**Background**

An office-accessories brand sells through stationery and gift chains, which review their range every year and drop goods that come back. It wants a mini dome desk vacuum: a cordless crumb cleaner that the user switches on and pushes over the desk by hand. It must read as a helmeted robot's head, with a white helmet, a dark face and a single dark ear.

**Goals**

- 100,000 units a year.
- Draw 2 l/s of air with the inlet open and 400 Pa with it blocked.
- Take in dry crumbs up to 3 mm and hold back everything over 0.2 mm.
- Hold 5 g of crumbs, at least 20 mL.
- Run 0.6 h on a charge at the label rating of 2.6 W. Recharge within 3 h from a 5 V USB-C cable, plugged in at the back.
- Start and stop with one press on top. A book laid flat on it must not start it.
- Empty and clean by hand, without tools. The crumb container must stay shut when the cleaner is lifted by its top.

**Constraints**

- At most 90 mm across, 80 mm high and 120 g.
- Exhaust air leaves at the back, away from the user.
- Survive 100 N down on the top, 50 N backward on the ear, 50 N on the charging plug, 30 N on the switch control, and 3 N m between container and top.
- With the container off, a 12 mm fingertip must not reach moving blades.
- A jammed fan must shut down by itself.
- Dry indoor use.

## Design

## What the desk and the shop shelf ask

The air figures size the fan. At 2 l/s and 400 Pa the air power is at most 0.8 W. The running time sets the energy: 2.6 W × 0.6 h = 1.56 Wh. The mass limit favours light cells. The 100 N on the top must pass through plastic into the desk without reaching the motor, cell or boards.

## One stack on one centre line

From the desk up come the bristles, crumb cup, filter, fan, motor, board, switch and button. The motor stands shaft down on a deck 33 mm above the desk. Its rear ends at 60.3 mm, the board lies at 61.1 to 62.7 mm, the switch ends at 67 mm and the button at 70.2 mm.

| Choice | Taken | Rejected | Why it loses |
|---|---|---|---|
| Fan | Centrifugal, 45 mm | Axial, 78 mm, which 400 Pa needs at 11,500 rpm and about 0.15 ρu² | With 7 mm screw posts and a 1.8 mm wall round it, it comes to 96 mm, over 90 |
| Supply | Lithium pouch, 10.5 g | Two AAA NiMH cells, about 24 g | They hold about the same energy at over twice the mass, and at 2.4 V must give 1.1 A for 2.6 W |
| Filter | Mesh across the cup | Mesh over the 22 mm fan inlet | 380 mm² makes the air pass at 5.3 m/s; the wide mesh has about 2,200 mm² and 0.9 m/s |
| Cup closure | 20° twist lock | Straight snap fit | It opens with a jerk over loose crumbs, and needs separate keys against 3 N m |

## Crumbs in, air out

The cup's underside rides 3.5 mm above the desk on 24 nylon tufts, which leave about 5 mm between them at the desk. Air rises through a 14 mm collar at 2 l/s ÷ 154 mm² = 13 m/s and meets a 16 mm baffle, where crumbs drop into the ring around the collar. That ring holds about 24 mL up to the collar's lip. The mesh lies 3.5 mm above the lip, so a 3 mm crumb passes.

Six slots across the back of the black band let the air out. They total about 230 mm², 1.5 times the inlet. One more at each end would make it 310 mm², but those two would face 77° off straight back and blow nearly sideways.

## The fan and its motor

The rim runs at π × 0.045 × 11,500 ÷ 60 = 27 m/s, so ρu² is 880 Pa. Swept-back vanes should give a little under half of that, about 400 Pa. The worst air power, 0.8 W at 1,204 rad/s, needs 0.66 mN m. The motor gives 1.4 mN m running, which allows a fan efficiency of 47%.

A flat-sided 130 motor drives the impeller directly on its own two bushes. Two M2 screws through the deck hold it. The impeller is dished to clear their heads by 0.9 mm. It is pressed 6.9 mm onto a knurled 2 mm shaft until the shaft meets the bore's floor, with the shaft's rear end supported.

## A lock that a heavy hand doesn't tighten

Four lugs in the cup run in L-shaped grooves in the fan shroud's skirt. Four spring fingers cut from that skirt hold the closed position. Each gives 0.45 mm at about 5 N/mm, so passing them takes 4 × 2.25 N × 36 mm = 0.3 N m. A foam ring on the filter seals the joint and adds under 5 N of lift.

The lugs span 24° and the windows round the fingers 19.5°. A lug set down at a wrong angle therefore rests on solid skirt and can't reach a finger.

## Loads through the shell

- **Top, 100 N:** three bosses, columns and posts carry 33 N each to the shroud's floor. The worst section is the 1.5 mm floor beside a post: 33 N × 3.7 mm over a 15 mm strip gives about 22 MPa.
- **Ear, 50 N:** the load acts 9.6 mm above the seat of its staked tongue. Tilting over half the ear's width there, 6.4 mm, it pulls 75 N on 5.9 mm², about 13 MPa.
- **Plug, 50 N:** two 2 mm pegs hold the socket board, at 8 MPa in shear.
- **Button, 30 N:** the cap lands on the switch's case after 0.8 mm. The board spans 22 mm between two webs. Counting only a 10 mm strip less the 3 mm shaft hole, it sees 55 MPa, which glass-epoxy carries easily.
- **Twist, 3 N m:** each lug end takes 21 N on about 0.9 mm², or 23 MPa.

## Pieces, materials and processes

At 100,000 a year moulds suit every plastic piece. Most main walls are 1.3 to 2 mm thick and drafted.

| Piece | Material | Process | What it asks of the shape |
|---|---|---|---|
| Dust cup | ABS | Injection moulding | 45° lug flanks, so that they strip off the core |
| Filter frame | ABS | Injection moulding | Spokes the core can close between; mesh welded in later |
| Mesh | Polyester fabric | Die cutting | Flat disc |
| Filter seal, cell pad | Foam | Die cutting | Flat, adhesive-backed |
| Fan shroud | ABS | Injection moulding | Four slides for grooves and finger windows |
| Body | ABS | Injection moulding | Cored posts; pegs long enough to stake |
| Dome | ABS | Injection moulding | One slide for the visor's recess |
| Visor | ABS | Injection moulding | Pegs all in one direction |
| Ear | ABS | Injection moulding | Hollow; straight tongue to stake |
| Button | ABS | Injection moulding | Gate on the hidden flange |
| Impeller | PA6 | Injection moulding | Vanes open to one side; takes the knurl's bite |
| Two boards | FR4 | Etched and soldered | Main board 1.6 mm, socket board 1 mm |

The motor, cell, tufts, switch, USB-C receptacle, connectors and screws are bought.

## Power, jam and wiring

The 500 mAh cell holds 1.85 Wh, which lasts 0.71 h at 2.6 W. Charging at 0.26 A takes 1.9 h plus the final taper.

A stalled motor draws about 1.6 A, too little to be sure of opening the resettable fuse. The controller therefore reads a 0.15 ohm shunt: 0.7 A gives 3% of the cell's voltage and 1.6 A gives 6.5%. Above 4.7% for 0.5 s it switches off.

Three plugged leads join the main board to the cell, motor and socket board. All stay above the deck, and none crosses a moving joint.

## Building and opening it

1. Bond the visor and stake the ear to the dome.
2. Screw the motor to the body and press on the impeller.
3. Tape in the cell, stake the socket board, screw down the main board and plug in the leads, the cell last.
4. Lay the button in the upturned dome and lower the body into it.
5. Add the shroud and drive three 2 × 16 screws from below.
6. Fit the tufts, filter and cup.

The user twists off the cup and lifts the filter by its knob. With the cup off, the three screws open the head and the cell can be unplugged. The impeller is pressed on once, so motor and impeller are not meant to be separated.

## Check against the brief

| Target | Verdict |
|---|---|
| 100,000 a year | Met: moulded, die-cut and bought pieces |
| 2 l/s, 400 Pa | To be tested; 400 Pa has no margin, and a shortfall calls for a larger impeller |
| Crumbs to 3 mm, nothing over 0.2 mm through | To be tested for pick-up; passages are 3.5 mm, mesh openings 0.15 mm |
| 5 g, 20 mL | Met: about 24 mL |
| 0.6 h at 2.6 W | Met: 0.71 h from a new cell |
| Recharge in 3 h | To be tested; 1.9 h plus taper |
| USB-C at the back | Met |
| One press; flat book | To be tested. At nominal sizes a book moves the button under 0.1 mm and the switch closes at 0.5 mm, but the mouldings' scatter uses up part of that; the tolerances from deck to button must be summed before the moulds are cut. Start and stop wait for the firmware |
| No tools; stays shut | Met: lugs carry the cup, 0.3 N m to turn |
| Robot's head | Met: white dome, black visor, one black ear |
| 90 × 80 mm | Met: 80 × 70.2 mm |
| 120 g | Met by estimate: 107 g |
| Exhaust at the back | To be tested. The end slots' far edges face 55° + 9° = 64° off straight back, which leaves 90° − 64° = 26° before their air would turn toward the user. The fan's swirl slants it toward one side and may use that up, so both the air's direction and the 2 l/s must be tested with the six slots. Before release the swirl's angle there must also be worked out; over 26°, the shroud needs guide vanes in its slots |
| Five handling loads | To be tested; estimates above |
| Blades out of reach | Met: 4.2 mm openings beside the guard ring; inside it the fingertip stops on the hub |
| Jam shutdown | To be tested with the controller's firmware, still to be written |
| Dry indoor use | Met |

Weak spots remain. With the cup off, a fingertip can enter the 11.6 mm guard ring and touch the hub's smooth end. A soft palm can still press the button; this stays open until the buyer says whether it may, and if not, the button must sit deeper. The cup's lugs stretch its wall by about 2% at each ejection, which needs a mould trial.

design.py (build123d, millimetres) builds the pieces and their assembly, and ends with product, the parts list, where each made piece names the folder of its shop programs. Its other words: bodies: what moves as one, the first standing still; joins: how the copies of a body hold; joints: a tree, each at 0 in the pose drawn; after: joints that move first; holds_by: the pair that keeps a setting, or hand, or load; stops: copies that meet at the end of a range; followers: pushed along until they touch; cables: drawn only; order: each copy with the way it comes from, and how far; show: about six seconds of the product at work; set: formed after fitting; comes_out: pulls right out; bends: pressed aside as the other moves; limbs: a latch, tab or flap that bends as part of its piece; carries: the load of its use; yearly: how many are made in a year; spec: the ratings, loads, sizes and flows of such a product; turn: leaves its place by turning; drives: what moves each axis; tools: tool points with their payload. Part 1 of 2:

FILE: design.py
"""Cordless desk vacuum with a helmet-shaped dome. The visor faces -y; every axis lies on the centre line."""

import functools
import math

from build123d import *


# ---- Outside
RIM_D, RIM_WALL, RIM_ROUND = 80, 1.8, 0.8
TAPER = 5  # degrees; cup and body lie on one cone
CUP_H, BAND_H, BODY_H = 16, 5, 16.5
BRISTLE_FREE = 3.5
BAND_R = 37.6
DOME_R, DOME_H, DOME_SINK = 37.9, 31.5, 2
DOME_FULLNESS = 0.77  # weight of the conic; 0.71 would be an ellipse
BUTTON_HOLE = 12
BUTTON_SINK = 0.3
FLUTE_R, FLUTE_CENTRE, FLUTE_END = 4, (32.5, 22.4), 60  # round groove, 0.5 deep, level with the visor's brows: its centre (radius, height), and its ends' bearing from the front
FLUTE_ARC = 360 - 2 * FLUTE_END  # it runs on round the back
VISOR_EDGE = [(47, 0), (47.5, 10), (48.5, 20), (48, 29), (44, 34.5), (36, 37), (27, 37.5), (14, 36), (0, 34.5)]  # bearing and elevation from the dome's centre
EAR_X, EAR_TIP_R, EAR_TOP = 34.2, 2.9, 28  # the ear's upright, round-tipped part; heights from the dome's edge
EAR_LEAN, EAR_CONE = 52, [((28.8, 14.1), 13.3, 13), ((34.3, 23), 2.8, 2.2)]  # sections of its cone: centre (x, z), half length, half width
EAR_START, EAR_W, EAR_SHOULDER, EAR_FOOT, EAR_FOOT_W = 24.8, 15.6, (30.5, 19), 8.5, 7  # its outline on the dome, edged by a low step

# ---- Levels above the desk
CUP_Z = BRISTLE_FREE
BAND_Z = CUP_Z + CUP_H
BODY_Z = BAND_Z + BAND_H
RIM_Z = BODY_Z + BODY_H
DOME_Z = RIM_Z - DOME_SINK

# ---- Mouldings
WALL, DOME_WALL, RIB, THIN_RIB, ROOT = 1.6, 2, 1.2, 1, 0.5
BODY_EDGE = 1.4  # the body's wall at its lower edge
DRAFT, PIN_DRAFT, LEAD_IN, PLAY = 1, 0.6, 0.4, 0.15
RELIEF = 0.2  # between faces that must not take the screws' clamp from the bosses

# ---- Dust cup and bristles
CUP_ROUND = 2
MOUTH_LEAD = (0.7, 0.9)  # width and depth of the chamfer that takes in the seal and the detents
INLET_D, COLLAR_H = 14, 8.5
TUFTS, TUFT_CIRCLE, TUFT_D, TUFT_DEPTH = 24, 62, 2, 3
TUFT_GRIP = 0.04
STRANDS, STRAND_D, STRAND_R, STRAND_SPLAY = 6, 0.6, 0.65, 7
LEDGES, LEDGE_R = 6, 33  # ribs that carry the filter

# ---- Bayonet; heights from the cup's rim
LUGS, LUG_AT, LUG_ARC, LUG_R = 4, 48, 24, 35.6  # they narrow the bore by 1.9%, and are longer than a detent's window, so that they enter only their grooves
LUG_LOW, LUG_H, LUG_FLANK = -2.8, 0.8, 45  # the lug's crest; both flanks slope, to strip off the core and to let the seal by
LOCK_TURN, LOCK_LIFT, ENTRY_ARC, RAMP = 20, 40, LUG_ARC + 3, (1.7, 3.2)
SKIRT_H, SKIRT_BORE_R = 5, 34
RIM_GAP, GROOVE_HIGH = 0.3, -0.7  # the gap under the band takes up the mouldings' scatter
FINGER_R, FINGER_ARC, FINGER_LOW, FINGER_HIGH = 34.8, 17, -3.6, -0.7  # the detents' springs, cut free in the skirt and clear of the seal
FINGER_GAP, FINGER_END, SHIELD_R, SHIELD_LAP = 0.9, 2.5, 32.8, 2  # room behind a finger and at its end (degrees), and the wall that keeps the skirt airtight there
DETENT_AT, DETENT_H, DETENT_FLANK, DETENT_ROUND, DETENT_PLAY = -6.8, 0.45, 45, 0.4, 0.1  # the tooth on each finger, and its notch in the cup's wall

# ---- Filter; heights from its underside
FILTER_R, FILTER_WALL_R, FILTER_BORE_R, FILTER_RING_R, FILTER_T = 35.2, 32.5, 31.2, 28.8, 1.2
MESH_D, MESH_HOLE, MESH_T, MESH_LEVEL = 62, 10, 0.3, 4.2
SPOKES, SPOKE_W, SPOKE_H, BAFFLE_D = 6, 1.6, 1.8, 16
KNOB_D, KNOB_H, KNOB_WALL, BEAD_R, BEAD_H = 10, 9, 1.1, 1, 0.2
SEAL_D, SEAL_BORE, SEAL_T, SEAL_SQUEEZED = 73.4, 65.2, 3, 2  # the cup's wall takes 0.6 of the 1.5 that stand beyond the flange, and the skirt squeezes it 33%
FILTER_Z = BAND_Z - SKIRT_H - SEAL_SQUEEZED - FILTER_T
FILTER_LIFT = 18

# ---- Fan shroud
FLOOR_T, BAND_WALL, LIP_H = 1.5, 1.8, 1.2
EYE_D, GUARD_RIBS, GUARD_RING_D, GUARD_H, GUARD_R = 22, 4, 11.6, 2.5, 17
VENTS, VENT_ARC, VENT_PITCH = 6, 18, 22  # exhaust slots round the back; one more at each end would blow nearly sideways

# ---- Impeller
FAN_D, FAN_PLATE, FAN_H, FAN_GAP = 45, 1, 8.5, 0.9
VANES, VANE_T, VANE_PATH = 7, 1.3, [(8, 0), (15, -24), (21.3, -46)]  # radius and angle, swept back
HUB_D, HUB_BORE, HUB_FLOOR = 5.4, 1.95, 1
DISH_R, DISH_RIM_R, DISH_H = 9, 12, 1.6  # the back plate dips under the motor's screws

# ---- Motor: standard 130 can, with two M2 holes in its face
MOTOR_D, MOTOR_FLATS, MOTOR_L = 20.1, 15.1, 25
NOSE_D, NOSE_H, TAIL_D, TAIL_H, SHAFT_D, SHAFT_OUT = 6.15, 1.7, 9.9, 2.3, 2, 9.4
SHAFT_L, SHAFT_ROOM_D, TAIL_GAP = 38, 3, 0.8  # the shaft's rear end stands in a hole of the main board
MOUNT_X, MOUNT_DEPTH, MOUNT_BOSS_D, MOTOR_SCREW_L = 6, 2.6, 3.4, 4
KNURL_D, KNURL_L, KNURL_BACK, KNURL_TEETH = 2.15, 4, 1.5, 12  # straight knurl that cuts into the impeller's hub
TAB_X, TAB_OUT, TAB_DOWN = 3.5, 2.5, 3.5  # its terminals
ARMATURE_D, ARMATURE_AT, ARMATURE_L = 12.8, 4, 13
POCKET_H, POCKET_GAP, POCKET_WALL, GRIP_X, GRIP_H = 9, 0.35, 1.4, 3.5, 6

# ---- Deck and screws
DECK_Z = 33  # its upper face
SEATS, SEAT_R = 6, 35.6  # ribs under the dome's edge
SCREWS, SCREW_R, SCREW_AT = 3, 30, 30
SCREW_D, HOUSING_SCREW_L, BOARD_SCREW_L, PILOT_D, CLEAR_D, HEAD_ROOM_D = 2, 16, 6.5, 1.6, 2.3, 4.4
BOSS_D, COLUMN_D, SPIGOT_D, SPIGOT_H, BOSS_FOOT, BOSS_SINK, BOSS_DEPTH = 4.5, 7, 4.2, 1.2, 1, 1, 14.5
TIE_SPLAY = 55  # degrees; two ribs brace each of the dome's bosses against a push from the side
SCREW_Z = DECK_Z - WALL - FLOOR_T
FAN_Z = DECK_Z - WALL - FAN_GAP
BORE_L = SHAFT_OUT - WALL - FAN_GAP  # the hub is pressed on until the shaft meets the bore's floor
HUB_L = BORE_L + HUB_FLOOR
POST_X, POST_D, POST_CORE_D, POST_PILOT, WEB_X = 16, 5, 2.8, 6.5, 10.6

# ---- Cell: standard 802035 pouch with its protection board
CELL_L, CELL_T, CELL_H, CELL_GUARD = 37, 8, 20, 3
TAPE_L, TAPE_W, TAPE_T, TAPE_ROUND = 32, 16, 1, 1
BACK_Y, BACK_H = -9.9, 19  # the wall between cell and motor, to which the cell's broad face is taped
BAY_H, BAY_GAP, BAY_WALL = 12, 0.5, 1.4
CELL_Y = BACK_Y - TAPE_T - CELL_T / 2

# ---- Boards
PCB_T, PCB_HOLE = 1, 2.2
MAIN_D, MAIN_W, MAIN_T = 40, 32, 1.6
MAIN_Z = DECK_Z + MOTOR_L + TAIL_H + TAIL_GAP
PORT_W, PORT_BACK, PORT_R, PEG_AT, PEG_D, RAIL_X = 14, 20.5, 38.45, (4, 23.3), 2, 6.2  # socket board
PEG_HEAD_D, WELL, WELL_DEPTH = 4, (4.6, 3), 1.2  # the pegs' staked heads, and the well under the header's posts
USB_W, USB_H, USB_L, USB_MOUTH, USB_DEPTH, USB_TONGUE = 8.94, 3.26, 6.8, (8.34, 2.56), 6.2, (6.69, 0.7)  # USB Type-C receptacle
USB_LEGS, USB_SLOT = [(side * 4.32, y) for side in (1, -1) for y in (-3, 0.8)], (1.2, 0.6)
USB_Y = 36
PORT_Z = DOME_Z - RELIEF - USB_H - PCB_T
SWITCH_W, SWITCH_CASE, SWITCH_H, PLUNGER_D, STROKE = 6, 3, 4.3, 3.5, 0.8  # standard 6 x 6 tactile switch; its silicone plunger closes it at 0.5 and then gives
PH_PITCH, PH_HOLE, PH_H, PH_BACK, PH_FRONT, PH_PLUG_IN, PH_PLUG_OUT, PH_POST = 2, 0.75, 4.8, 1.35, 6.25, 4.8, 2, 3.4  # JST PH, side entry
ZH_PITCH, ZH_HOLE, ZH_H, ZH_PLUG_IN, ZH_PLUG_OUT, ZH_POST = 1.5, 0.73, 4.5, 3.3, 1.2, 2.7  # JST ZH, top entry
PLUG_GRIP = 0.05
MOTOR_SOCKET_AT, CELL_SOCKET_AT, CHARGE_SOCKET_AT, PORT_SOCKET_AT = (3.5, 9.7), (0, -9.7), (-7, 12.3), (0, 28)

# ---- Button and fastenings in the dome; heights from the dome's edge
FLANGE_SEAT, FLANGE_D, FLANGE_T, CAP_WALL = 29.3, 14.4, 1, 1.3
BUTTON_FLOAT = 0.5  # free room over the flange
FLANGE_LEVEL = FLANGE_SEAT - BUTTON_FLOAT
VISOR_T, VISOR_GAP = 1, 0.25  # thickness, and gap in degrees
VISOR_PEGS, VISOR_PEG_D, VISOR_PEG_DEPTH = [(side * x, z) for side in (1, -1) for x, z in ((18, 5), (12, 16))], 2, 2.4
STAKE_HEAD_H = 0.8
EAR_SINK, EAR_CORE_D, EAR_HOLLOW = 1, 3, [((28.8, 14.1), 10, 9), ((33.2, 22.2), 1.5, 1.2)]
TONGUE_X, TONGUE, TONGUE_HEAD, TONGUE_SEAT, TONGUE_ROOT = 29, (4, 1.6), (5.4, 3), 15.5, 24
HOLDER_Y = 31  # ribs that keep a plug from prising up the socket board's nose

ON_BASE = (Align.CENTER, Align.CENTER, Align.MIN)
HANGING = (Align.CENTER, Align.CENTER, Align.MAX)


def lean(height, angle=DRAFT):
    return height * math.tan(math.radians(angle))


def polar(radius, angle):
    return radius * math.cos(math.radians(angle)), radius * math.sin(math.radians(angle))


def flank(z):
    """Radius of the outer cone at a height above the desk."""
    return RIM_D / 2 - lean(RIM_Z - RIM_ROUND - z, TAPER)


def cup_bore(z):
    """Radius of the cup's inside at a height from its rim."""
    return flank(BAND_Z + z) - WALL


def skirt_face(z):
    return cup_bore(z) - PLAY


def half_section(points, rounds=(), bearing=90):
    """An outline of (radius, height) points, upright at a bearing; rounds: (point's index, radius)."""
    with BuildSketch(Plane.XZ.rotated((0, 0, bearing))) as outline:
        Polygon(*points, align=None)
        for index, radius in rounds:
            fillet(outline.vertices().sort_by_distance((*points[index], 0))[0], radius)
    return outline.sketch


def sector(inner, outer, start, arc, level=0):
    """Part of a flat ring about the centre line."""
    with BuildSketch(Plane.XY.offset(level)) as ring:
        with BuildLine():
            near, far = CenterArc((0, 0), inner, start, arc), CenterArc((0, 0), outer, start, arc)
            Line(near @ 0, far @ 0)
            Line(near @ 1, far @ 1)
        make_face()
    return ring.sketch


def lug_flank(radius):
    """Height from the cup's rim of a lug's lower flank, and of the groove's floor that bears on it."""
    return LUG_LOW - lean(radius - LUG_R, LUG_FLANK)


def detent_ridge(low, high, grow=0):
    """A round-tipped V that stands out of the cup's bore and follows its taper; heights from the cup's rim."""
    tip = cup_bore(low) + DETENT_H + grow
    apex = tip + DETENT_ROUND * (1 / math.cos(math.radians(DETENT_FLANK)) - 1)
    foot = skirt_face(low) - 0.1
    half = (apex - foot) / lean(1, DETENT_FLANK)
    with BuildPart() as ridge:
        with BuildSketch(Plane.XY.offset(low).rotated((0, 0, DETENT_AT))) as section:
            Polygon((foot, -half), (apex, 0), (foot, half), align=None)
            fillet(section.vertices().sort_by(Axis.X)[-1], DETENT_ROUND)
        way = Vector(*polar(lean(high - low, TAPER), DETENT_AT), high - low)
        extrude(amount=way.length, dir=way.normalized())
    return ridge.part


@functools.cache
def dome_skin(depth=0):
    """The solid dome, or what lies more than a depth under its face."""
    radius, height = DOME_R - depth, DOME_H - depth
    with BuildPart() as skin:
        with BuildSketch(Plane.YZ):
            with BuildLine():
                Bezier((radius, 0), (radius, height), (0, height), weights=[1, DOME_FULLNESS, 1])
                Polyline((0, height), (0, 0), (radius, 0))
            make_face()
        revolve(axis=Axis.Z)
    return skin.part


def visor_outline(distance, grow=0):
    """The visor's edge as cast from the dome's centre on a plane in front of it."""
    half = [(lean(distance, b + grow * bool(b)), lean(distance, (e + grow) * bool(e)) / math.cos(math.radians(b))) for b, e in VISOR_EDGE]
    edge = half + [(-x, z) for x, z in half[-2::-1]]
    with BuildSketch(Plane.XZ.offset(distance)) as outline:
        with BuildLine():
            Spline(*edge)
            Polyline(edge[-1], (edge[-1][0], -distance / 10), (edge[0][0], -distance / 10), edge[0])
        make_face()
    return outline.sketch


def visor_wedge(grow=0):
    with BuildPart() as wedge:
        loft([visor_outline(DOME_R / 3, grow), visor_outline(DOME_R + 1, grow)], ruled=True)
    return wedge.part


def ear_foot_room(grow=0):
    """What lies over the ear's flat foot, and between the flanks that widen from it."""
    foot, low = EAR_FOOT_W / 2 + grow, EAR_FOOT - grow
    top = foot + (EAR_W - EAR_FOOT_W) / 2 * (2 * DOME_H - low) / (EAR_SHOULDER[1] - EAR_FOOT)
    with BuildPart() as room:
        with BuildSketch(Plane.YZ):
            Polygon((-foot, low), (foot, low), (top, 2 * DOME_H), (-top, 2 * DOME_H), align=None)
        extrude(amount=RIM_D)
    return room.part


def ear_room(grow=0):
    """What lies over the ear's outline on the dome."""
    with BuildPart() as room:
        with BuildSketch():
            with Locations((EAR_SHOULDER[0], 0)):
                Ellipse(EAR_SHOULDER[0] - EAR_START + grow, EAR_W / 2 + grow)
                Rectangle(DOME_R / 4, EAR_W + 2 * grow, align=(Align.MIN, Align.CENTER))
        extrude(amount=DOME_H)
        add(ear_foot_room(grow), mode=Mode.INTERSECT)
    return room.part


def motor_outline(grow=0, level=0):
    with BuildSketch(Plane.XY.offset(level)) as outline:
        Circle(MOTOR_D / 2 + grow)
        Rectangle(2 * MOTOR_D, MOTOR_FLATS + 2 * grow, mode=Mode.INTERSECT)
    return outline.sketch


def roots(part, level, longest=math.inf):
    """The edges round whatever stands on, or hangs from, the largest flat face at a level."""
    floor = part.faces().filter_by(Plane.XY).filter_by_position(Axis.Z, level - 0.01, level + 0.01).sort_by(SortBy.AREA)[-1]
    return [edge for outline in floor.inner_wires() if outline.length < longest for edge in outline.edges()]


def screw_places():
    return PolarLocations(SCREW_R, SCREWS, SCREW_AT)


def peg_places(level):
    return Locations(*[(side * PEG_AT[0], PEG_AT[1], level) for side in (1, -1)])


def pin_row(at, poles, pitch):
    return [(at[0] + (k - (poles - 1) / 2) * pitch, at[1]) for k in range(poles)]


def make_dust_cup():
    """Origin: the middle of the underside."""
    foot, mouth, bore = flank(CUP_Z), flank(BAND_Z), INLET_D / 2
    with BuildPart() as cup:
        revolve(half_section([(bore + lean(COLLAR_H), 0), (foot, 0), (mouth, CUP_H), (mouth - WALL + MOUTH_LEAD[0], CUP_H), (cup_bore(-MOUTH_LEAD[1]), CUP_H - MOUTH_LEAD[1]),
                              (flank(CUP_Z + WALL) - WALL, WALL), (bore + RIB + lean(COLLAR_H, 2), WALL), (bore + RIB, COLLAR_H), (bore, COLLAR_H)],
                             rounds=[(0, 1.5), (1, CUP_ROUND), (5, 0.8), (6, 0.8)]), Axis.Z)
        # Tuft bosses and their blind holes
        with PolarLocations(TUFT_CIRCLE / 2, TUFTS):
            with Locations((0, 0, WALL / 2)):
                Cone(TUFT_D / 2 + RIB + 0.1, TUFT_D / 2 + RIB, TUFT_DEPTH + RIB - WALL / 2, align=ON_BASE)
            Cylinder(TUFT_D / 2, TUFT_DEPTH, align=ON_BASE, mode=Mode.SUBTRACT)
        fillet(roots(cup, WALL, longest=math.pi * INLET_D), ROOT)
        # Ribs that carry the filter
        with BuildPart(mode=Mode.PRIVATE) as ribs:
            with BuildSketch():
                with PolarLocations(LEDGE_R, LEDGES, 180 / TUFTS):
                    Rectangle(mouth - LEDGE_R, RIB, align=(Align.MIN, Align.CENTER))
            extrude(amount=FILTER_Z - CUP_Z, taper=PIN_DRAFT)
            revolve(half_section([(0, WALL / 2), (foot - WALL / 2, WALL / 2), (mouth - WALL / 2, CUP_H), (0, CUP_H)]), Axis.Z, mode=Mode.INTERSECT)
        add(ribs.part)
        # Bayonet lugs, and the notches into which the detents drop
        root = cup_bore(LUG_LOW) + LEAD_IN
        with BuildPart(mode=Mode.PRIVATE) as lug:
            revolve(half_section([(root, lug_flank(root)), (root, LUG_LOW + LUG_H + lean(root - LUG_R, LUG_FLANK)), (LUG_R, LUG_LOW + LUG_H), (LUG_R, LUG_LOW)], bearing=LUG_AT - LUG_ARC / 2), Axis.Z, LUG_ARC)
        with Locations((0, 0, CUP_H)), PolarLocations(0, LUGS):
            add(lug.part)
            add(detent_ridge(FINGER_LOW - RIM_GAP - RELIEF, 0, DETENT_PLAY), mode=Mode.SUBTRACT)
    return cup.part


def make_bristle_tuft():
    """A folded bundle of nylon filaments. Origin: where it leaves the cup."""
    with BuildPart() as tuft:
        Cylinder((TUFT_D + TUFT_GRIP) / 2, TUFT_DEPTH, align=ON_BASE)
        Cylinder(STRAND_D / 2, BRISTLE_FREE, align=HANGING)
        for k in range(STRANDS):
            with BuildSketch():
                with Locations(polar(STRAND_R, 360 * k / STRANDS)):
                    Circle(STRAND_D / 2)
            way = Vector(*polar(lean(BRISTLE_FREE, STRAND_SPLAY), 360 * k / STRANDS), -BRISTLE_FREE)
            extrude(amount=way.length, dir=way.normalized())
    return tuft.part


def make_filter_mesh():
    # Its weave, with openings of 0.15, is drawn as a plain disc
    with BuildPart() as mesh:
        with BuildSketch():
            Circle(MESH_D / 2)
            Circle(MESH_HOLE / 2, mode=Mode.SUBTRACT)
        extrude(amount=MESH_T)
    return mesh.part


def make_filter_frame():
    """Origin: the middle of the flange's underside. The spokes back the mesh against the suction."""
    back = MESH_LEVEL + MESH_T
    top = back + FILTER_T
    with BuildPart() as frame:
        revolve(half_section([(FILTER_BORE_R + lean(back), 0), (FILTER_R, 0), (FILTER_R - 0.05, FILTER_T), (FILTER_WALL_R, FILTER_T), (FILTER_WALL_R - lean(top), top - LEAD_IN), (FILTER_WALL_R - LEAD_IN, top),
                              (FILTER_RING_R + 0.05, top), (FILTER_RING_R, back), (FILTER_BORE_R, back)]), Axis.Z)
        with BuildSketch(Plane.XY.offset(back)):
            Circle(BAFFLE_D / 2)
        extrude(amount=FILTER_T)
        with BuildSketch(Plane.XY.offset(back)):
            with PolarLocations(0, SPOKES):
                Rectangle(FILTER_BORE_R, SPOKE_W, align=(Align.MIN, Align.CENTER))
        extrude(amount=SPOKE_H)
        # Hollow pull knob with a bead; it stands in the guard's ring, round the impeller's hub
        outer, inner = KNOB_D / 2, KNOB_D / 2 - KNOB_WALL
        revolve(half_section([(inner - lean(KNOB_H, PIN_DRAFT), top), (outer + lean(KNOB_H, PIN_DRAFT), top), (outer, top + KNOB_H), (inner + LEAD_IN / 2, top + KNOB_H), (inner, top + KNOB_H - LEAD_IN)]), Axis.Z)
        with BuildSketch(Plane.YZ):
            with Locations((outer + BEAD_H - BEAD_R, top + KNOB_H - BEAD_R * 0.7)):
                Circle(BEAD_R)
            with Locations((outer, top + KNOB_H)):
                Rectangle(KNOB_WALL, KNOB_H, align=(Align.CENTER, Align.MAX), mode=Mode.INTERSECT)
        revolve(axis=Axis.Z)
    return frame.part


def make_filter_seal():
    """Drawn as cut; its adhesive back is stuck on the filter's flange."""
    with BuildPart() as seal:
        with BuildSketch():
            Circle(SEAL_D / 2)
            Circle(SEAL_BORE / 2, mode=Mode.SUBTRACT)
        extrude(amount=SEAL_T)
    return seal.part


def make_fan_shroud():
    """Origin: the middle of the floor's underside, level with the cup's rim."""
    lip, inside = flank(BODY_Z) - BODY_EDGE - PLAY, BAND_R - BAND_WALL
    post = DECK_Z - WALL - BAND_Z
    groove = LUG_R - PLAY
    with BuildPart() as shroud:
        revolve(half_section([(EYE_D / 2 + 0.05, 0), (SKIRT_BORE_R, 0), (SKIRT_BORE_R + lean(SKIRT_H, 1.5), -SKIRT_H), (skirt_face(-SKIRT_H) - LEAD_IN, -SKIRT_H), (skirt_face(LEAD_IN - SKIRT_H), LEAD_IN - SKIRT_H), (skirt_face(RIM_GAP), RIM_GAP),
                              (BAND_R, RIM_GAP), (BAND_R - lean(BAND_H), BAND_H - RELIEF), (lip, BAND_H - RELIEF), (lip - 0.05, BAND_H + LIP_H - 0.3), (lip - 0.3, BAND_H + LIP_H), (inside + lean(BAND_H), BAND_H + LIP_H),
                              (inside, FLOOR_T), (EYE_D / 2, FLOOR_T)], rounds=[(0, 1), (1, ROOT), (12, ROOT)]), Axis.Z)
        # Exhaust slots, open to the upper edge
        for k in range(VENTS):
            with BuildSketch(Plane.XY.offset(FLOOR_T).rotated((0, 0, 90 + (k - (VENTS - 1) / 2) * VENT_PITCH))):
                Polygon(*[polar(radius, side * VENT_ARC / 2) for radius, side in ((SKIRT_BORE_R, -1), (RIM_D / 2, -1), (RIM_D / 2, 1), (SKIRT_BORE_R, 1))], align=None)
            extrude(amount=BAND_H + LIP_H, taper=-DRAFT, mode=Mode.SUBTRACT)
        # Finger guard across the eye
        with BuildSketch(Plane.XY.offset(FLOOR_T)):
            Circle(GUARD_RING_D / 2 + THIN_RIB)
            with PolarLocations(0, GUARD_RIBS, 180 / GUARD_RIBS):
                Rectangle(GUARD_R, RIB, align=(Align.MIN, Align.CENTER))
            Circle(GUARD_RING_D / 2, mode=Mode.SUBTRACT)
        extrude(amount=-GUARD_H)
        with Locations((0, 0, FLOOR_T - GUARD_H)):
            Cone(GUARD_RING_D / 2 + LEAD_IN, GUARD_RING_D / 2, LEAD_IN, align=ON_BASE, mode=Mode.SUBTRACT)
        # Screw posts, with spigots that enter the deck
        with screw_places():
            with Locations((0, 0, FLOOR_T)):
                Cone(COLUMN_D / 2 + lean(post), COLUMN_D / 2, post - FLOOR_T, align=ON_BASE)
            with Locations((0, 0, post)):
                Cone(SPIGOT_D / 2, SPIGOT_D / 2 - 0.15, SPIGOT_H, align=ON_BASE)
            Cone(HEAD_ROOM_D / 2 + lean(post), HEAD_ROOM_D / 2, SCREW_Z - BAND_Z, align=ON_BASE, mode=Mode.SUBTRACT)
            Cylinder(CLEAR_D / 2, post + SPIGOT_H, align=ON_BASE, mode=Mode.SUBTRACT)
        # L-shaped grooves, each with a ramp at its corner and a floor that slopes as the lug's flank does
        entry = -LOCK_TURN - LUG_ARC / 2 - 0.3
        with BuildPart(mode=Mode.PRIVATE) as track:
            revolve(half_section([(groove - lean(SKIRT_H + GROOVE_HIGH), -SKIRT_H), (BAND_R, -SKIRT_H), (BAND_R, GROOVE_HIGH), (groove, GROOVE_HIGH)], bearing=entry), Axis.Z, LUG_ARC / 2 - entry)
            with BuildPart(mode=Mode.SUBTRACT):
                revolve(half_section([(SKIRT_BORE_R, lug_flank(SKIRT_BORE_R)), (SKIRT_BORE_R, lug_flank(RIM_D / 2)), (RIM_D / 2, lug_flank(RIM_D / 2))], bearing=entry + ENTRY_ARC), Axis.Z, LOCK_TURN)
                with BuildSketch(Plane.YZ.rotated((0, 0, entry + ENTRY_ARC))):
                    with Locations((0, lug_flank(groove))):
                        Polygon((-RAMP[1], -2 * RAMP[0]), (2 * RAMP[1], RAMP[0]), (-RAMP[1], RAMP[0]), align=None)
                extrude(amount=RIM_D / 2, mode=Mode.SUBTRACT)
        with PolarLocations(0, LUGS, LUG_AT):
            add(track.part, mode=Mode.SUBTRACT)
        # Detents: a shield inside the skirt, a window that leaves the finger standing before it, and the finger's tooth
        start, arc, behind = -FINGER_ARC / 2 - FINGER_END, FINGER_ARC + FINGER_END, FINGER_R - FINGER_GAP
        with BuildPart(mode=Mode.PRIVATE) as shield:
            extrude(sector(SHIELD_R, FINGER_R, start - SHIELD_LAP, arc + 2 * SHIELD_LAP), SKIRT_H, dir=(0, 0, -1), taper=PIN_DRAFT)
        with BuildPart(mode=Mode.PRIVATE) as window:
            extrude(sector(behind, BAND_R, start, arc, RIM_GAP), SKIRT_H + RIM_GAP, dir=(0, 0, -1), taper=-PIN_DRAFT)
            extrude(sector(FINGER_R, RIM_D / 2, -FINGER_ARC / 2, arc, FINGER_HIGH), FINGER_HIGH - FINGER_LOW, dir=(0, 0, -1), taper=PIN_DRAFT, mode=Mode.SUBTRACT)
        with PolarLocations(0, LUGS):
            add(shield.part)
            add(window.part, mode=Mode.SUBTRACT)
            add(detent_ridge(FINGER_LOW, FINGER_HIGH))
    return shroud.part


def make_impeller():
    """Origin: the middle of the back plate's upper face. It turns anticlockwise, seen from above."""
    with BuildPart() as impeller:
        Cone(FAN_D / 2 - 0.03, FAN_D / 2, FAN_PLATE, align=HANGING)
        revolve(half_section([(0, -FAN_PLATE), (0, -HUB_L), (HUB_D / 2, -HUB_L), (HUB_D / 2 + lean(HUB_L), -FAN_PLATE)], rounds=[(2, 1)]), Axis.Z)
        with BuildSketch(Plane.XY.offset(-FAN_PLATE)):
            with BuildLine(mode=Mode.PRIVATE) as camber:
                ThreePointArc(*[polar(*point) for point in VANE_PATH])
            with PolarLocations(0, VANES):
                SlotArc(camber.edge(), VANE_T)
        extrude(amount=FAN_H - FAN_PLATE, dir=(0, 0, -1), taper=DRAFT)
        fillet(roots(impeller, -FAN_PLATE), 0.4)
        # Dished middle, and the blind bore
        hub = HUB_D / 2 + lean(HUB_L)
        revolve(half_section([(0, 0), (0, -DISH_H - FAN_PLATE), (DISH_R + 0.3, -DISH_H - FAN_PLATE), (DISH_RIM_R + 0.3, -FAN_PLATE), (DISH_RIM_R + 0.3, 0)]), Axis.Z)
        revolve(half_section([(hub - lean(DISH_H), 0), (hub, -DISH_H), (DISH_R, -DISH_H), (DISH_RIM_R, 0)], rounds=[(1, 0.3)]), Axis.Z, mode=Mode.SUBTRACT)
        Cylinder(HUB_BORE / 2, BORE_L, align=HANGING, mode=Mode.SUBTRACT)
        Cone(HUB_BORE / 2, HUB_BORE / 2 + LEAD_IN, LEAD_IN, align=HANGING, mode=Mode.SUBTRACT)
    return impeller.part


def port_notch():
    """The gap for the charging socket, open to the rim, in the body's coordinates."""
    low, half = PORT_Z + PCB_T - RELIEF - BODY_Z, USB_W / 2 + PLAY
    with BuildPart() as notch:
        with BuildSketch(Plane.XZ.offset(-USB_Y)) as gap:
            Polygon((-half, low), (half, low), (half + lean(BODY_H), low + BODY_H), (-half - lean(BODY_H), low + BODY_H), align=None)
            fillet(gap.vertices().group_by(Axis.Y)[0], USB_H / 2)
        extrude(amount=-RIM_D / 2)
    return notch.part


def body_shell():
    """The body, with its two pegs ending level with the socket board's top."""
    deck, seat, board, port = DECK_Z - BODY_Z, DOME_Z - RELIEF - BODY_Z, MAIN_Z - BODY_Z, PORT_Z - BODY_Z
    under, skirt, column = deck - WALL, flank(BODY_Z) - BODY_EDGE, DOME_Z + BOSS_FOOT - BODY_Z
    on_deck = Plane.XY.offset(deck)
    with BuildPart() as body:
        revolve(half_section([(NOSE_D / 2 + 0.1, under), (skirt - lean(under), under), (skirt, 0), (flank(BODY_Z), 0), (flank(RIM_Z), BODY_H), (flank(RIM_Z) - RIM_WALL, BODY_H),
                              (flank(DECK_Z) - RIM_WALL, deck), (NOSE_D / 2 + LEAD_IN, deck), (NOSE_D / 2 + 0.1, deck - LEAD_IN)],
                             rounds=[(1, 0.8), (2, 0.3), (3, 0.3), (4, RIM_ROUND), (5, RIM_ROUND), (6, 0.8)]), Axis.Z)
        # Motor pocket, with six ribs that centre the can over the holes for its two screws
        extrude(motor_outline(POCKET_GAP + POCKET_WALL + lean(POCKET_H), deck), POCKET_H, taper=DRAFT)
        extrude(motor_outline(POCKET_GAP + lean(POCKET_H), deck + POCKET_H), -POCKET_H, taper=DRAFT, mode=Mode.SUBTRACT)
        grips = [(x, side * (MOTOR_FLATS / 2 + RIB / 2)) for x in (-GRIP_X, GRIP_X) for side in (1, -1)] + [(side * (MOTOR_D + RIB) / 2, 0) for side in (1, -1)]
        with Locations(on_deck), Locations(*grips):
            Cylinder(RIB / 2, GRIP_H, align=ON_BASE)
            with Locations((0, 0, GRIP_H)):
                Cone(RIB / 2, 0.2, 2, align=ON_BASE)
        with Locations((MOUNT_X, 0, under), (-MOUNT_X, 0, under)):
            Cone(CLEAR_D / 2 + lean(WALL), CLEAR_D / 2, WALL, align=ON_BASE, mode=Mode.SUBTRACT)
        # Board posts, cored from below; their webs carry the board on each side of the switch
        with Locations((POST_X, 0), (-POST_X, 0)):
            with Locations((0, 0, deck)):
                Cone(POST_D / 2 + lean(board - deck, PIN_DRAFT), POST_D / 2, board - deck, align=ON_BASE)
        with BuildSketch(on_deck):
            with Locations(*[(side * (POST_X + WEB_X) / 2, 0) for side in (1, -1)]):
                Rectangle(POST_X - WEB_X, WALL)
        extrude(amount=board - deck, taper=PIN_DRAFT)
        with BuildSketch(on_deck):
            with Locations((POST_X, 0), (-POST_X, 0)):
                Rectangle(BAY_WALL, -BACK_Y - WALL / 2, align=(Align.CENTER, Align.MAX))
        extrude(amount=BAY_H, taper=PIN_DRAFT)
        cored = board - POST_PILOT - RIB - under
        with Locations((POST_X, 0), (-POST_X, 0)):
            with Locations((0, 0, under)):
                Cone(POST_CORE_D / 2 + lean(cored, PIN_DRAFT), POST_CORE_D / 2, cored, align=ON_BASE, mode=Mode.SUBTRACT)
            with Locations((0, 0, board)):
                Cone(PILOT_D / 2 + 0.03 - lean(POST_PILOT, PIN_DRAFT), PILOT_D / 2 + 0.03, POST_PILOT, align=HANGING, mode=Mode.SUBTRACT)
                Cone(PILOT_D / 2, SCREW_D / 2 + 0.1, 0.3, align=HANGING, mode=Mode.SUBTRACT)
        # Cell bay: the back wall, and a rib at each end
        end = CELL_L / 2 + BAY_GAP
        with BuildSketch(on_deck):
            with Locations((0, BACK_Y)):
                Rectangle(2 * (end + WALL), WALL, align=(Align.CENTER, Align.MIN))
        extrude(amount=BACK_H, taper=PIN_DRAFT)
        with BuildSketch(on_deck):
            with Locations(*[(side * (end + BAY_WALL / 2), CELL_Y + TAPE_T) for side in (1, -1)]):
                SlotOverall(CELL_T + 2 * TAPE_T, BAY_WALL, rotation=90)
        extrude(amount=BAY_H, taper=PIN_DRAFT)
        # Screw columns: a socket on top for the dome's boss, another below for the shroud's spigot
        with screw_places():
            with Locations((0, 0, deck)):
                Cone(COLUMN_D / 2 + lean(column - deck), COLUMN_D / 2, column + BOSS_SINK - deck, align=ON_BASE)
            with Locations((0, 0, column)):
                Cone(BOSS_D / 2 + PLAY, BOSS_D / 2 + 0.3, BOSS_SINK, align=ON_BASE, mode=Mode.SUBTRACT)
            with Locations((0, 0, under)):
                Cone(SPIGOT_D / 2 + PLAY, SPIGOT_D / 2, column - WALL - under, align=ON_BASE, mode=Mode.SUBTRACT)
                Cylinder(CLEAR_D / 2, column - under, align=ON_BASE, mode=Mode.SUBTRACT)
        # Ribs just under the dome's edge, which catch it in a knock
        with BuildSketch(on_deck):
            with PolarLocations(SEAT_R, SEATS):
                Rectangle(flank(DECK_Z) - RIM_WALL / 2 - SEAT_R, RIB, align=(Align.MIN, Align.CENTER))
        extrude(amount=seat - deck, taper=DRAFT)
        # Socket board: rails, pegs braced against the plug's push, the well under its header, room for its nose, and the notch
        with BuildSketch(on_deck):
            with Locations((RAIL_X, PORT_BACK), (-RAIL_X, PORT_BACK)):
                Rectangle(RIB, PORT_R - PORT_BACK - 0.6, align=(Align.CENTER, Align.MIN))
            with Locations((0, PEG_AT[1])):
                Rectangle(2 * RAIL_X, RIB)
            with Locations(*[(side * PEG_AT[0], PEG_AT[1]) for side in (1, -1)]):
                Rectangle(RIB, 2 * (PEG_AT[1] - PORT_BACK))
        extrude(amount=port - deck)
        with peg_places(deck):
            Cylinder(PEG_D / 2, port + PCB_T - deck, align=ON_BASE)
        for level, grow, mode in ((under, 2 * RIB, Mode.ADD), (deck, 0, Mode.SUBTRACT)):
            with BuildSketch(Plane.XY.offset(level)):
                with Locations(PORT_SOCKET_AT):
                    SlotOverall(WELL[0] + grow, WELL[1] + grow)
            extrude(amount=WELL_DEPTH, dir=(0, 0, -1), taper=DRAFT, mode=mode)
        with BuildSketch(Plane.XY.offset(port)):
            Circle(PORT_R + PLAY)
            with Locations((0, USB_Y)):
                Rectangle(PORT_W + 2 * PLAY, USB_L, mode=Mode.INTERSECT)
        extrude(amount=BODY_H - port + 1, taper=-DRAFT, mode=Mode.SUBTRACT)
        add(port_notch(), mode=Mode.SUBTRACT)
    return body.part


def make_body():
    """Origin: the middle of the lower edge. Drawn with its pegs heat-staked over the socket board."""
    with BuildPart() as body:
        add(body_shell())
        with peg_places(PORT_Z + PCB_T - BODY_Z):
            Cylinder(PEG_HEAD_D / 2, STAKE_HEAD_H, align=ON_BASE)
    return body.part


def flute_section(bearing):
    with BuildSketch(Plane.XZ.rotated((0, 0, bearing))) as section:
        with Locations(FLUTE_CENTRE):
            Circle(FLUTE_R)
            Rectangle(2 * FLUTE_R, 4 * FLUTE_R, align=(Align.MIN, Align.CENTER), mode=Mode.SUBTRACT)
    return section.sketch


def dome_flute():
    """The groove round the dome's shoulder, with its two round ends."""
    start = FLUTE_END - 90
    with BuildPart() as flute:
        for bearing, way in ((start, 1), (start + FLUTE_ARC, -1)):
            revolve(flute_section(bearing), Axis((*polar(FLUTE_CENTRE[0], bearing), 0), (0, 0, way)), 90)
        revolve(flute_section(start), Axis.Z, FLUTE_ARC)
    return flute.part


def make_dome():
    """Origin: the middle of the lower edge."""
    with BuildPart() as inner:
        # Screw bosses with their tie ribs, the ear's seat, and the ribs over the socket board
        with BuildSketch(Plane.XY.offset(BOSS_FOOT)):
            with screw_places():
                Circle(BOSS_D / 2)
        extrude(amount=DOME_H, taper=-PIN_DRAFT)
        for side in (1, -1):
            with BuildSketch(Plane.XY.offset(BOSS_FOOT + 2 * BOSS_SINK)):
                with screw_places():
                    Rectangle(2 * (DOME_R - SCREW_R), THIN_RIB, rotation=side * TIE_SPLAY, align=(Align.MIN, Align.CENTER))
            extrude(amount=DOME_H, taper=-PIN_DRAFT)
        with BuildSketch(Plane.XY.offset(TONGUE_SEAT)):
            with Locations((TONGUE_X - TONGUE[1] / 2 - RIB, 0)):
                Rectangle(DOME_R - TONGUE_X, TONGUE[0] + 2 * RIB, align=(Align.MIN, Align.CENTER))
        extrude(amount=DOME_H, taper=-DRAFT)
        add(dome_skin(DOME_WALL - 0.4), mode=Mode.INTERSECT)
    with BuildPart() as holders:
        with BuildSketch(Plane.XY.offset(PORT_Z + PCB_T + RELIEF - DOME_Z)):
            with Locations((RAIL_X, HOLDER_Y), (-RAIL_X, HOLDER_Y)):
                Rectangle(THIN_RIB, DOME_R - HOLDER_Y, align=(Align.CENTER, Align.MIN))
        extrude(amount=DOME_H, taper=-PIN_DRAFT)
        with BuildPart(mode=Mode.INTERSECT):
            add(dome_skin(DOME_WALL - 0.4))
            Cylinder(DOME_R - DOME_WALL + 0.4, BODY_H, rotation=(0, 0, 90), align=HANGING)
    with BuildPart() as recess:
        add(visor_wedge(VISOR_GAP))
        add(dome_skin(VISOR_T), mode=Mode.SUBTRACT)
    with BuildPart() as ear_seat:
        add(ear_room(PLAY))
        add(dome_skin(EAR_SINK), mode=Mode.SUBTRACT)
    with BuildPart() as dome:
        add(dome_skin())
        add(dome_flute(), mode=Mode.SUBTRACT)
        add(dome_skin(DOME_WALL), mode=Mode.SUBTRACT)
        add([inner.part, holders.part])
        # Button hole, with a flat seat for the flange
        with Locations((0, 0, FLANGE_SEAT)):
            Cone(FLANGE_D / 2 + 1, FLANGE_D / 2 + 0.3, 1, align=HANGING, mode=Mode.SUBTRACT)
            Cone(BUTTON_HOLE / 2 + lean(3), BUTTON_HOLE / 2, 3, align=ON_BASE, mode=Mode.SUBTRACT)
        # Visor recess and peg holes
        add(recess.part, mode=Mode.SUBTRACT)
        with BuildSketch(Plane.XZ.offset(DOME_R / 2)):
            with Locations(*VISOR_PEGS):
                Circle(VISOR_PEG_D / 2 + 0.1)
        extrude(amount=DOME_R / 2, mode=Mode.SUBTRACT)
        # Recess for the ear, and the slot for its tongue
        add(ear_seat.part, mode=Mode.SUBTRACT)
        with BuildSketch(Plane.XY.offset(TONGUE_SEAT)):
            with Locations((TONGUE_X, 0)):
                SlotOverall(TONGUE[0] + 0.2, TONGUE[1] + 0.2, rotation=90)
        extrude(amount=DOME_H - TONGUE_SEAT, taper=-DRAFT, mode=Mode.SUBTRACT)
        # Pilot holes
        with screw_places(), Locations((0, 0, BOSS_FOOT)):
            Cone(PILOT_D / 2 + 0.03, PILOT_D / 2 + 0.03 - lean(BOSS_DEPTH, PIN_DRAFT), BOSS_DEPTH, align=ON_BASE, mode=Mode.SUBTRACT)
            Cone(SCREW_D / 2 + 0.1, PILOT_D / 2, 0.3, align=ON_BASE, mode=Mode.SUBTRACT)
        # Key that closes the body's notch over the charging socket; its flat face lets the plug go home
        face = USB_Y + USB_L / 2 + RELIEF
        extrude(half_section([(DOME_R - 1, 0), (face, 0), (face - 0.05, DOME_SINK), (DOME_R - 1, DOME_SINK)], rounds=[(2, RIM_ROUND)]), USB_W / 2, both=True)
    return dome.part


def visor_pegs():
    with BuildPart() as pegs:
        with BuildSketch(Plane.XZ):
            with Locations(*VISOR_PEGS):
                Circle(VISOR_PEG_D / 2)
        extrude(amount=DOME_R)
        add(dome_skin(VISOR_T / 2), mode=Mode.INTERSECT)
        add(dome_skin(VISOR_PEG_DEPTH), mode=Mode.SUBTRACT)
    return pegs.part


def make_visor():
    """Origin: the dome's. It is bonded in its recess from outside; four pegs locate it, and the body's rim laps over its lower edge."""
    with BuildPart() as visor:
        add(dome_skin())
        add(dome_skin(VISOR_T), mode=Mode.SUBTRACT)
        add(visor_wedge(), mode=Mode.INTERSECT)
        add(visor_pegs())
    return visor.part


def ear_cone(sections):
    with BuildPart() as cone:
        for (x, z), length, width in sections:
            with BuildSketch(Plane((x, 0, z), x_dir=(0, 1, 0), z_dir=Vector(0, 0, 1).rotate(Axis.Y, EAR_LEAN))):
                Ellipse(width, length)
        loft(ruled=True)
    return cone.part


def ear_outside():
    tip = EAR_TOP - EAR_TIP_R
    with BuildPart() as outside:
        add(ear_cone(EAR_CONE))
        add(ear_room(), mode=Mode.INTERSECT)
        with BuildSketch(Plane.XZ):
            with BuildLine():
                side = Line((EAR_X + EAR_TIP_R + lean(tip - EAR_FOOT, PIN_DRAFT), EAR_FOOT), (EAR_X + EAR_TIP_R, tip))
                TangentArc(side @ 1, (EAR_X, EAR_TOP), tangent=side % 1)
                Polyline((EAR_X, EAR_TOP), (EAR_X, EAR_FOOT), side @ 0)
            make_face()
        revolve(axis=Axis((EAR_X, 0, 0), (0, 0, 1)))
    return outside.part


def ear_hollow():
    depth = EAR_TOP - EAR_FOOT - 2
    with BuildPart() as hollow:
        add(ear_cone(EAR_HOLLOW))
        with Locations((EAR_X, 0, EAR_FOOT)):
            Cone(EAR_CORE_D / 2 + lean(depth, PIN_DRAFT), EAR_CORE_D / 2, depth, align=ON_BASE)
    return hollow.part


def ear_tongue(end):
    with BuildPart() as tongue:
        with BuildSketch(Plane.XY.offset(end)):
            with Locations((TONGUE_X, 0)):
                SlotOverall(*TONGUE, rotation=90)
        extrude(amount=TONGUE_ROOT - end, taper=-PIN_DRAFT)
    return tongue.part


def make_ear():
    """Origin: the dome's. Drawn with its tongue heat-staked."""
    with BuildPart() as ear:
        add(ear_outside())
        add(dome_skin(EAR_SINK), mode=Mode.SUBTRACT)
        add(ear_hollow(), mode=Mode.SUBTRACT)
        add(ear_tongue(TONGUE_SEAT))
        with BuildSketch(Plane.XY.offset(TONGUE_SEAT)):
            with Locations((TONGUE_X, 0)):
                SlotOverall(*TONGUE_HEAD, rotation=90)
        extrude(amount=-STAKE_HEAD_H)
    return ear.part


def make_button():
    """Origin: the middle of the flange's upper face. It rests on the plunger by its cross ribs, whose feet land on the switch's case at the stroke's end."""
    radius, crown = BUTTON_HOLE / 2 - PLAY, DOME_H - BUTTON_SINK - FLANGE_LEVEL
    plunger = MAIN_Z + MAIN_T + SWITCH_H - DOME_Z - FLANGE_LEVEL
    foot = plunger - (SWITCH_H - SWITCH_CASE - STROKE)
    with BuildPart() as button:
        Cone(radius, radius - lean(crown + 1), crown + 1, align=ON_BASE)
        with Locations((0, 0, -FLANGE_LEVEL - BUTTON_SINK)):
            add(dome_skin(), mode=Mode.INTERSECT)
        fillet(button.faces().filter_by(GeomType.CONE)[0].edges().filter_by_position(Axis.Z, crown - 0.6, crown), 0.3)
        Cone(FLANGE_D / 2, FLANGE_D / 2 - 0.03, FLANGE_T, align=HANGING)
        with Locations((0, 0, -FLANGE_T)):
            Cone(radius - CAP_WALL, radius - CAP_WALL - 0.05, crown + FLANGE_T - CAP_WALL - 0.1, align=ON_BASE, mode=Mode.SUBTRACT)
        with BuildSketch(Plane.XY.offset(foot)):
            for angle in (0, 90):
                Rectangle(2 * radius - CAP_WALL, THIN_RIB, rotation=angle)
        extrude(amount=crown - CAP_WALL - foot, taper=-DRAFT)
        with Locations((0, 0, foot)):
            Cone(PLUNGER_D / 2 + 0.4, PLUNGER_D / 2 + 0.3, plunger - foot, align=ON_BASE, mode=Mode.SUBTRACT)
    return button.part


def make_motor_can():
    """Origin: the front face; the shaft points to +z."""
    # Can, magnets, brush cap and the two sintered bushes are drawn as one
    with BuildPart() as can:
        extrude(motor_outline(), -MOTOR_L)
        chamfer(can.faces().sort_by(Axis.Z)[-1].edges(), LEAD_IN)
        Cylinder(NOSE_D / 2, NOSE_H, align=ON_BASE)
        with Locations((0, 0, -MOTOR_L)):
            Cylinder(TAIL_D / 2, TAIL_H, align=HANGING)
        with Locations((0, 0, -1)):
            Cylinder(ARMATURE_D / 2 + 0.4, MOTOR_L - 2, align=HANGING, mode=Mode.SUBTRACT)
        Cylinder(SHAFT_D / 2 + 0.02, 4 * MOTOR_L, mode=Mode.SUBTRACT)
        with Locations((MOUNT_X, 0), (-MOUNT_X, 0)):
            Cylinder(MOUNT_BOSS_D / 2, MOUNT_DEPTH, align=HANGING)
            Cylinder(SCREW_D / 2, MOUNT_DEPTH, align=HANGING, mode=Mode.SUBTRACT)
        with Locations(*[(side * TAB_X, MOTOR_FLATS / 2, TAB_DOWN - MOTOR_L) for side in (1, -1)]):
            Box(1.6, TAB_OUT, 0.3, align=(Align.CENTER, Align.MIN, Align.CENTER))
    return can.part


def make_motor_rotor():
    """Origin as for the can."""
    # Shaft, wound three-pole armature and commutator are drawn as one
    with BuildPart() as rotor:
        with Locations((0, 0, SHAFT_OUT)):
            Cylinder(SHAFT_D / 2, SHAFT_L, align=HANGING)
        chamfer(rotor.edges().sort_by(Axis.Z)[-1], 0.2)
        with BuildSketch(Plane.XY.offset(SHAFT_OUT - KNURL_BACK)):
            with PolarLocations(SHAFT_D / 2 - 0.1, KNURL_TEETH):
                RegularPolygon((KNURL_D - SHAFT_D) / 2 + 0.1, 4)
        extrude(amount=-KNURL_L)
        with BuildSketch(Plane.XY.offset(-ARMATURE_AT)):
            Circle(ARMATURE_D / 2)
            with PolarLocations(ARMATURE_D / 2, 3):
                Rectangle(6, 1.6, mode=Mode.SUBTRACT)
        extrude(amount=-ARMATURE_L)
        with Locations((0, 0, -1.1)):
            Cylinder(SHAFT_D, MOTOR_L - 2.2, align=HANGING)
    return rotor.part


def make_cell():
    """Origin: the middle of the edge that it stands on; the protection board is at +x."""
    with BuildPart() as cell:
        with BuildSketch(Plane.YZ.offset(-CELL_L / 2)):
            RectangleRounded(CELL_T, CELL_H, 1.5, align=(Align.CENTER, Align.MIN))
        extrude(amount=CELL_L - CELL_GUARD)
        with BuildSketch(Plane.YZ.offset(CELL_L / 2)):
            RectangleRounded(CELL_T - 2, CELL_H, 0.5, align=(Align.CENTER, Align.MIN))
        extrude(amount=-CELL_GUARD)
    return cell.part


def make_cell_pad():
    with BuildPart() as pad:
        with BuildSketch():
            RectangleRounded(TAPE_L, TAPE_W, TAPE_ROUND)
        extrude(amount=TAPE_T)
    return pad.part


def make_main_board():
    with BuildPart() as board:
        with BuildSketch():
            Circle(MAIN_D / 2)
            Rectangle(2 * MAIN_D, MAIN_W, mode=Mode.INTERSECT)
            Circle(SHAFT_ROOM_D / 2, mode=Mode.SUBTRACT)
            with Locations((POST_X, 0), (-POST_X, 0)):
                Circle(PCB_HOLE / 2, mode=Mode.SUBTRACT)
            with Locations(*pin_row(MOTOR_SOCKET_AT, 2, PH_PITCH), *pin_row(CELL_SOCKET_AT, 3, PH_PITCH)):
                Circle(PH_HOLE / 2, mode=Mode.SUBTRACT)
            with Locations(*pin_row(CHARGE_SOCKET_AT, 2, ZH_PITCH)):
                Circle(ZH_HOLE / 2, mode=Mode.SUBTRACT)
        extrude(amount=MAIN_T)
    return board.part


def make_socket_board():
    """Origin: on the centre line, about which its nose is curved."""
    with BuildPart() as board:
        with BuildSketch():
            Circle(PORT_R)
            with Locations((0, PORT_BACK)):
                Rectangle(PORT_W, PORT_R, align=(Align.CENTER, Align.MIN), mode=Mode.INTERSECT)
            with Locations(*[(side * PEG_AT[0], PEG_AT[1]) for side in (1, -1)]):
                Circle(PCB_HOLE / 2, mode=Mode.SUBTRACT)
            with Locations(*pin_row(PORT_SOCKET_AT, 2, ZH_PITCH)):
                Circle(ZH_HOLE / 2, mode=Mode.SUBTRACT)
            with Locations(*[(x, USB_Y + y) for x, y in USB_LEGS]):
                SlotOverall(*USB_SLOT, rotation=90, mode=Mode.SUBTRACT)
        extrude(amount=PCB_T)
    return board.part


def make_usb_socket():
    """USB Type-C receptacle, six contacts; its mouth faces +y."""
    mouth = Plane.XZ.offset(-USB_L / 2).shift_origin((0, USB_L / 2, USB_H / 2))
    with BuildPart() as socket:
        with BuildSketch(mouth):
            RectangleRounded(USB_W, USB_H, USB_H / 2 - 0.1)
        extrude(amount=USB_L)
        with Locations(*[(x, y, USB_H / 2) for x, y in USB_LEGS]):
            Box(0.3, 0.7, USB_H / 2 + PCB_T, align=HANGING)
        with BuildSketch(mouth):
            SlotOverall(*USB_MOUTH)
        extrude(amount=USB_DEPTH, mode=Mode.SUBTRACT)
        with BuildSketch(mouth.offset(USB_DEPTH)):
            Rectangle(*USB_TONGUE)
        extrude(amount=-4.5)
    return socket.part


def make_switch_case():
    with BuildPart() as case:
        Box(SWITCH_W, SWITCH_W, SWITCH_CASE, align=ON_BASE)
        with GridLocations(SWITCH_W + 1.5, 4.5, 2, 2):
            Box(1.5, 0.7, 0.3, align=ON_BASE)
        with Locations((0, 0, SWITCH_CASE)):
            Cylinder(PLUNGER_D / 2 + 0.05, 1.5 + STROKE, align=HANGING, mode=Mode.SUBTRACT)
    return case.part


def make_switch_plunger():
    with BuildPart() as plunger:
        with Locations((0, 0, SWITCH_H)):
            Cylinder(PLUNGER_D / 2, SWITCH_H - SWITCH_CASE + 1.5, align=HANGING)
    return plunger.part


def ph_nose(poles, grip=0):
    """Section of a PH plug's nose with its key, at the socket's mouth."""
    with BuildSketch(Plane.XZ.offset(-PH_FRONT)) as nose:
        with Locations((0, 0.6)):
            Rectangle(poles * PH_PITCH + 0.7 + grip, 3.2 + grip / 2, align=(Align.CENTER, Align.MIN))
            Rectangle((poles - 1) * PH_PITCH, PH_H - 0.6, align=(Align.CENTER, Align.MIN))
    return nose.sketch

def ph_socket(poles):
    """Origin: the middle of the pin row, on the board; the mouth faces +y."""
    with BuildPart() as socket:
        with Locations((0, -PH_BACK)):
            Box(poles * PH_PITCH + 1.9, PH_BACK + PH_FRONT, PH_H, align=(Align.CENTER, Align.MIN, Align.MIN))
        extrude(ph_nose(poles), PH_PLUG_IN, mode=Mode.SUBTRACT)
        with Locations(*pin_row((0, 0), poles, PH_PITCH)):
            Box(0.5, 0.5, PH_POST, align=HANGING)
    return socket.part


def ph_plug(poles):
    with BuildPart() as plug:
        extrude(ph_nose(poles, PLUG_GRIP), PH_PLUG_IN)
        with Locations((0, PH_FRONT, PH_H / 2)):
            Box(poles * PH_PITCH + 1.8, PH_PLUG_OUT, PH_H - 0.3, align=(Align.CENTER, Align.MIN, Align.CENTER))
    return plug.part


def make_motor_socket():
    return ph_socket(2)


def make_motor_plug():
    return ph_plug(2)


def make_cell_socket():
    return ph_socket(3)


def make_cell_plug():
    return ph_plug(3)


def zh_nose(grip=0):
    """Section of a ZH plug's nose with its key, at the socket's mouth."""
    with BuildSketch(Plane.XY.offset(ZH_H)) as nose:
        Rectangle(2 * ZH_PITCH + 0.5 + grip, 2.2 + grip)
        Rectangle(ZH_PITCH, 1.75, align=(Align.CENTER, Align.MIN))
    return nose.sketch


def make_charge_socket():
    """Origin: the middle of the pin row, on the board; with the key toward +y, pin 1 (VBUS, red) is at +x."""
    with BuildPart() as socket:
        Box(2 * ZH_PITCH + 1.5, 3.5, ZH_H, align=ON_BASE)
        extrude(zh_nose(), -ZH_PLUG_IN, mode=Mode.SUBTRACT)
        with Locations(*pin_row((0, 0), 2, ZH_PITCH)):
            Cylinder(0.25, ZH_POST, align=HANGING)
    return socket.part


def make_charge_plug():
    with BuildPart() as plug:
        extrude(zh_nose(PLUG_GRIP), -ZH_PLUG_IN)
        with Locations((0, 0, ZH_H)):
            Box(2 * ZH_PITCH + 1.5, 3.4, ZH_PLUG_OUT, align=ON_BASE)
    return plug.part


def pan_screw(outline):
    """A screw with a cross recess, from its half outline."""
    with BuildPart() as screw:
        revolve(half_section(outline), Axis.Z)
        with Locations((0, 0, outline[-1][1])):
            for angle in (0, 90):
                Box(2, 0.45, 0.9, rotation=(0, 0, angle), align=HANGING, mode=Mode.SUBTRACT)
    return screw.part


def tapping_screw(length):
    """Pan-head screw for plastics."""
    return pan_screw([(0, -length), (0.2, -length), (SCREW_D / 2, 1.6 - length), (SCREW_D / 2, 0), (1.9, 0), (1.9, 0.96), (1.3, 1.66), (0, 1.66)])


def make_housing_screw():
    return tapping_screw(HOUSING_SCREW_L)


def make_board_screw():
    return tapping_screw(BOARD_SCREW_L)


def make_motor_screw():
    """ISO 7045, M2."""
    return pan_screw([(0, -MOTOR_SCREW_L), (0.75, -MOTOR_SCREW_L), (SCREW_D / 2, 0.25 - MOTOR_SCREW_L), (SCREW_D / 2, 0), (2, 0), (2, 0.7), (1.2, 1.6), (0, 1.6)])


if __name__ == "__main__":
    tuft, housing_screw, board_screw, motor_screw = make_bristle_tuft(), make_housing_screw(), make_board_screw(), make_motor_screw()
    charge_socket, charge_plug = make_charge_socket(), make_charge_plug()
    motor_place = Location((0, 0, DECK_Z), (0, 180, 0))
    switch_place = Location((0, 0, MAIN_Z + MAIN_T))
    back_wall = Location((0, BACK_Y, DECK_Z), (-PIN_DRAFT, 0, 0))
    motor_lead_place = Location((*MOTOR_SOCKET_AT, MAIN_Z), (0, 180, 0))
    cell_lead_place = Location((*CELL_SOCKET_AT, MAIN_Z), (180, 0, 0))
    charge_lead_places = [Location((*CHARGE_SOCKET_AT, MAIN_Z), (180, 0, 0)), Location((*PORT_SOCKET_AT, PORT_Z + PCB_T))]
    assembly = Compound(children=[
        Location((0, 0, CUP_Z)) * make_dust_cup(),  # Dust cup-1
        *[Location((*polar(TUFT_CIRCLE / 2, 360 * k / TUFTS), CUP_Z)) * tuft for k in range(TUFTS)],  # Bristle tuft
        Location((0, 0, FILTER_Z)) * make_filter_frame(),  # Filter frame-1
        Location((0, 0, FILTER_Z + MESH_LEVEL)) * make_filter_mesh(),  # Filter mesh-1
        Location((0, 0, FILTER_Z + FILTER_T)) * make_filter_seal(),  # Filter seal-1
        Location((0, 0, BAND_Z)) * make_fan_shroud(),  # Fan shroud-1
        Location((0, 0, BODY_Z)) * make_body(),  # Body-1
        Location((0, 0, DOME_Z)) * make_dome(),  # Dome-1
        Location((0, 0, DOME_Z)) * make_visor(),  # Visor-1
        Location((0, 0, DOME_Z)) * make_ear(),  # Ear-1
        Location((0, 0, DOME_Z + FLANGE_LEVEL)) * make_button(),  # Button-1
        Location((0, 0, FAN_Z)) * make_impeller(),  # Impeller-1
        motor_place * make_motor_can(),  # Motor can-1
        motor_place * make_motor_rotor(),  # Motor rotor-1
        *[Location((side * MOUNT_X, 0, DECK_Z - WALL), (180, 0, 0)) * motor_screw for side in (1, -1)],  # Motor screw
        back_wall * Location((-CELL_GUARD / 2, 0, CELL_H / 2), (90, 0, 0)) * make_cell_pad(),  # Cell pad-1
        back_wall * Location((0, CELL_Y - BACK_Y, 0)) * make_cell(),  # Cell-1
        Location((0, 0, MAIN_Z)) * make_main_board(),  # Main board-1
        switch_place * make_switch_case(),  # Switch case-1
        switch_place * make_switch_plunger(),  # Switch plunger-1
        motor_lead_place * make_motor_socket(),  # Motor socket-1
        motor_lead_place * make_motor_plug(),  # Motor plug-1
        cell_lead_place * make_cell_socket(),  # Cell socket-1
        cell_lead_place * make_cell_plug(),  # Cell plug-1
        *[place * charge_socket for place in charge_lead_places],  # Charge socket
        *[place * charge_plug for place in charge_lead_places],  # Charge plug
        Location((0, 0, PORT_Z)) * make_socket_board(),  # Socket board-1
        Location((0, USB_Y, PORT_Z + PCB_T)) * make_usb_socket(),  # USB socket-1
        *[Location((*polar(SCREW_R, SCREW_AT + 360 * k / SCREWS), SCREW_Z), (180, 0, 0)) * housing_screw for k in range(SCREWS)],  # Housing screw
        *[Location((side * POST_X, 0, MAIN_Z + MAIN_T)) * board_screw for side in (1, -1)],  # Board screw
    ])


def copies(piece, count):
    return [f"{piece}-{k + 1}" for k in range(count)]


def detent_finger(bearing):
    """What bends of the finger at a bearing, about its root."""
    tip, root = polar(FINGER_R, -FINGER_ARC / 2), polar((FINGER_R + skirt_face(FINGER_HIGH)) / 2, FINGER_ARC / 2)
    corners = [Vector(tip[0] - PLAY, tip[1] - LEAD_IN, FINGER_LOW - RELIEF), Vector(BAND_R, -tip[1] - PLAY, FINGER_HIGH + RELIEF)]
    corners = [tuple(corner.rotate(Axis.Z, bearing)) for corner in corners]
    return {"of": "Fan shroud-1", "box": [list(map(min, *corners)), list(map(max, *corners))], "at": list(Vector(*root, (FINGER_LOW + FINGER_HIGH) / 2).rotate(Axis.Z, bearing)), "axis": DOWN, "range": [0, 3]}


def wire(colour, d, *points):
    return {"d": d, "finish": f"{colour} plastic", "through": [["head", list(at), list(way)] for at, way in points]}


UP, DOWN, FRONT, BACK, RIGHT = (0, 0, 1), (0, 0, -1), (0, -1, 0), (0, 1, 0), (1, 0, 0)
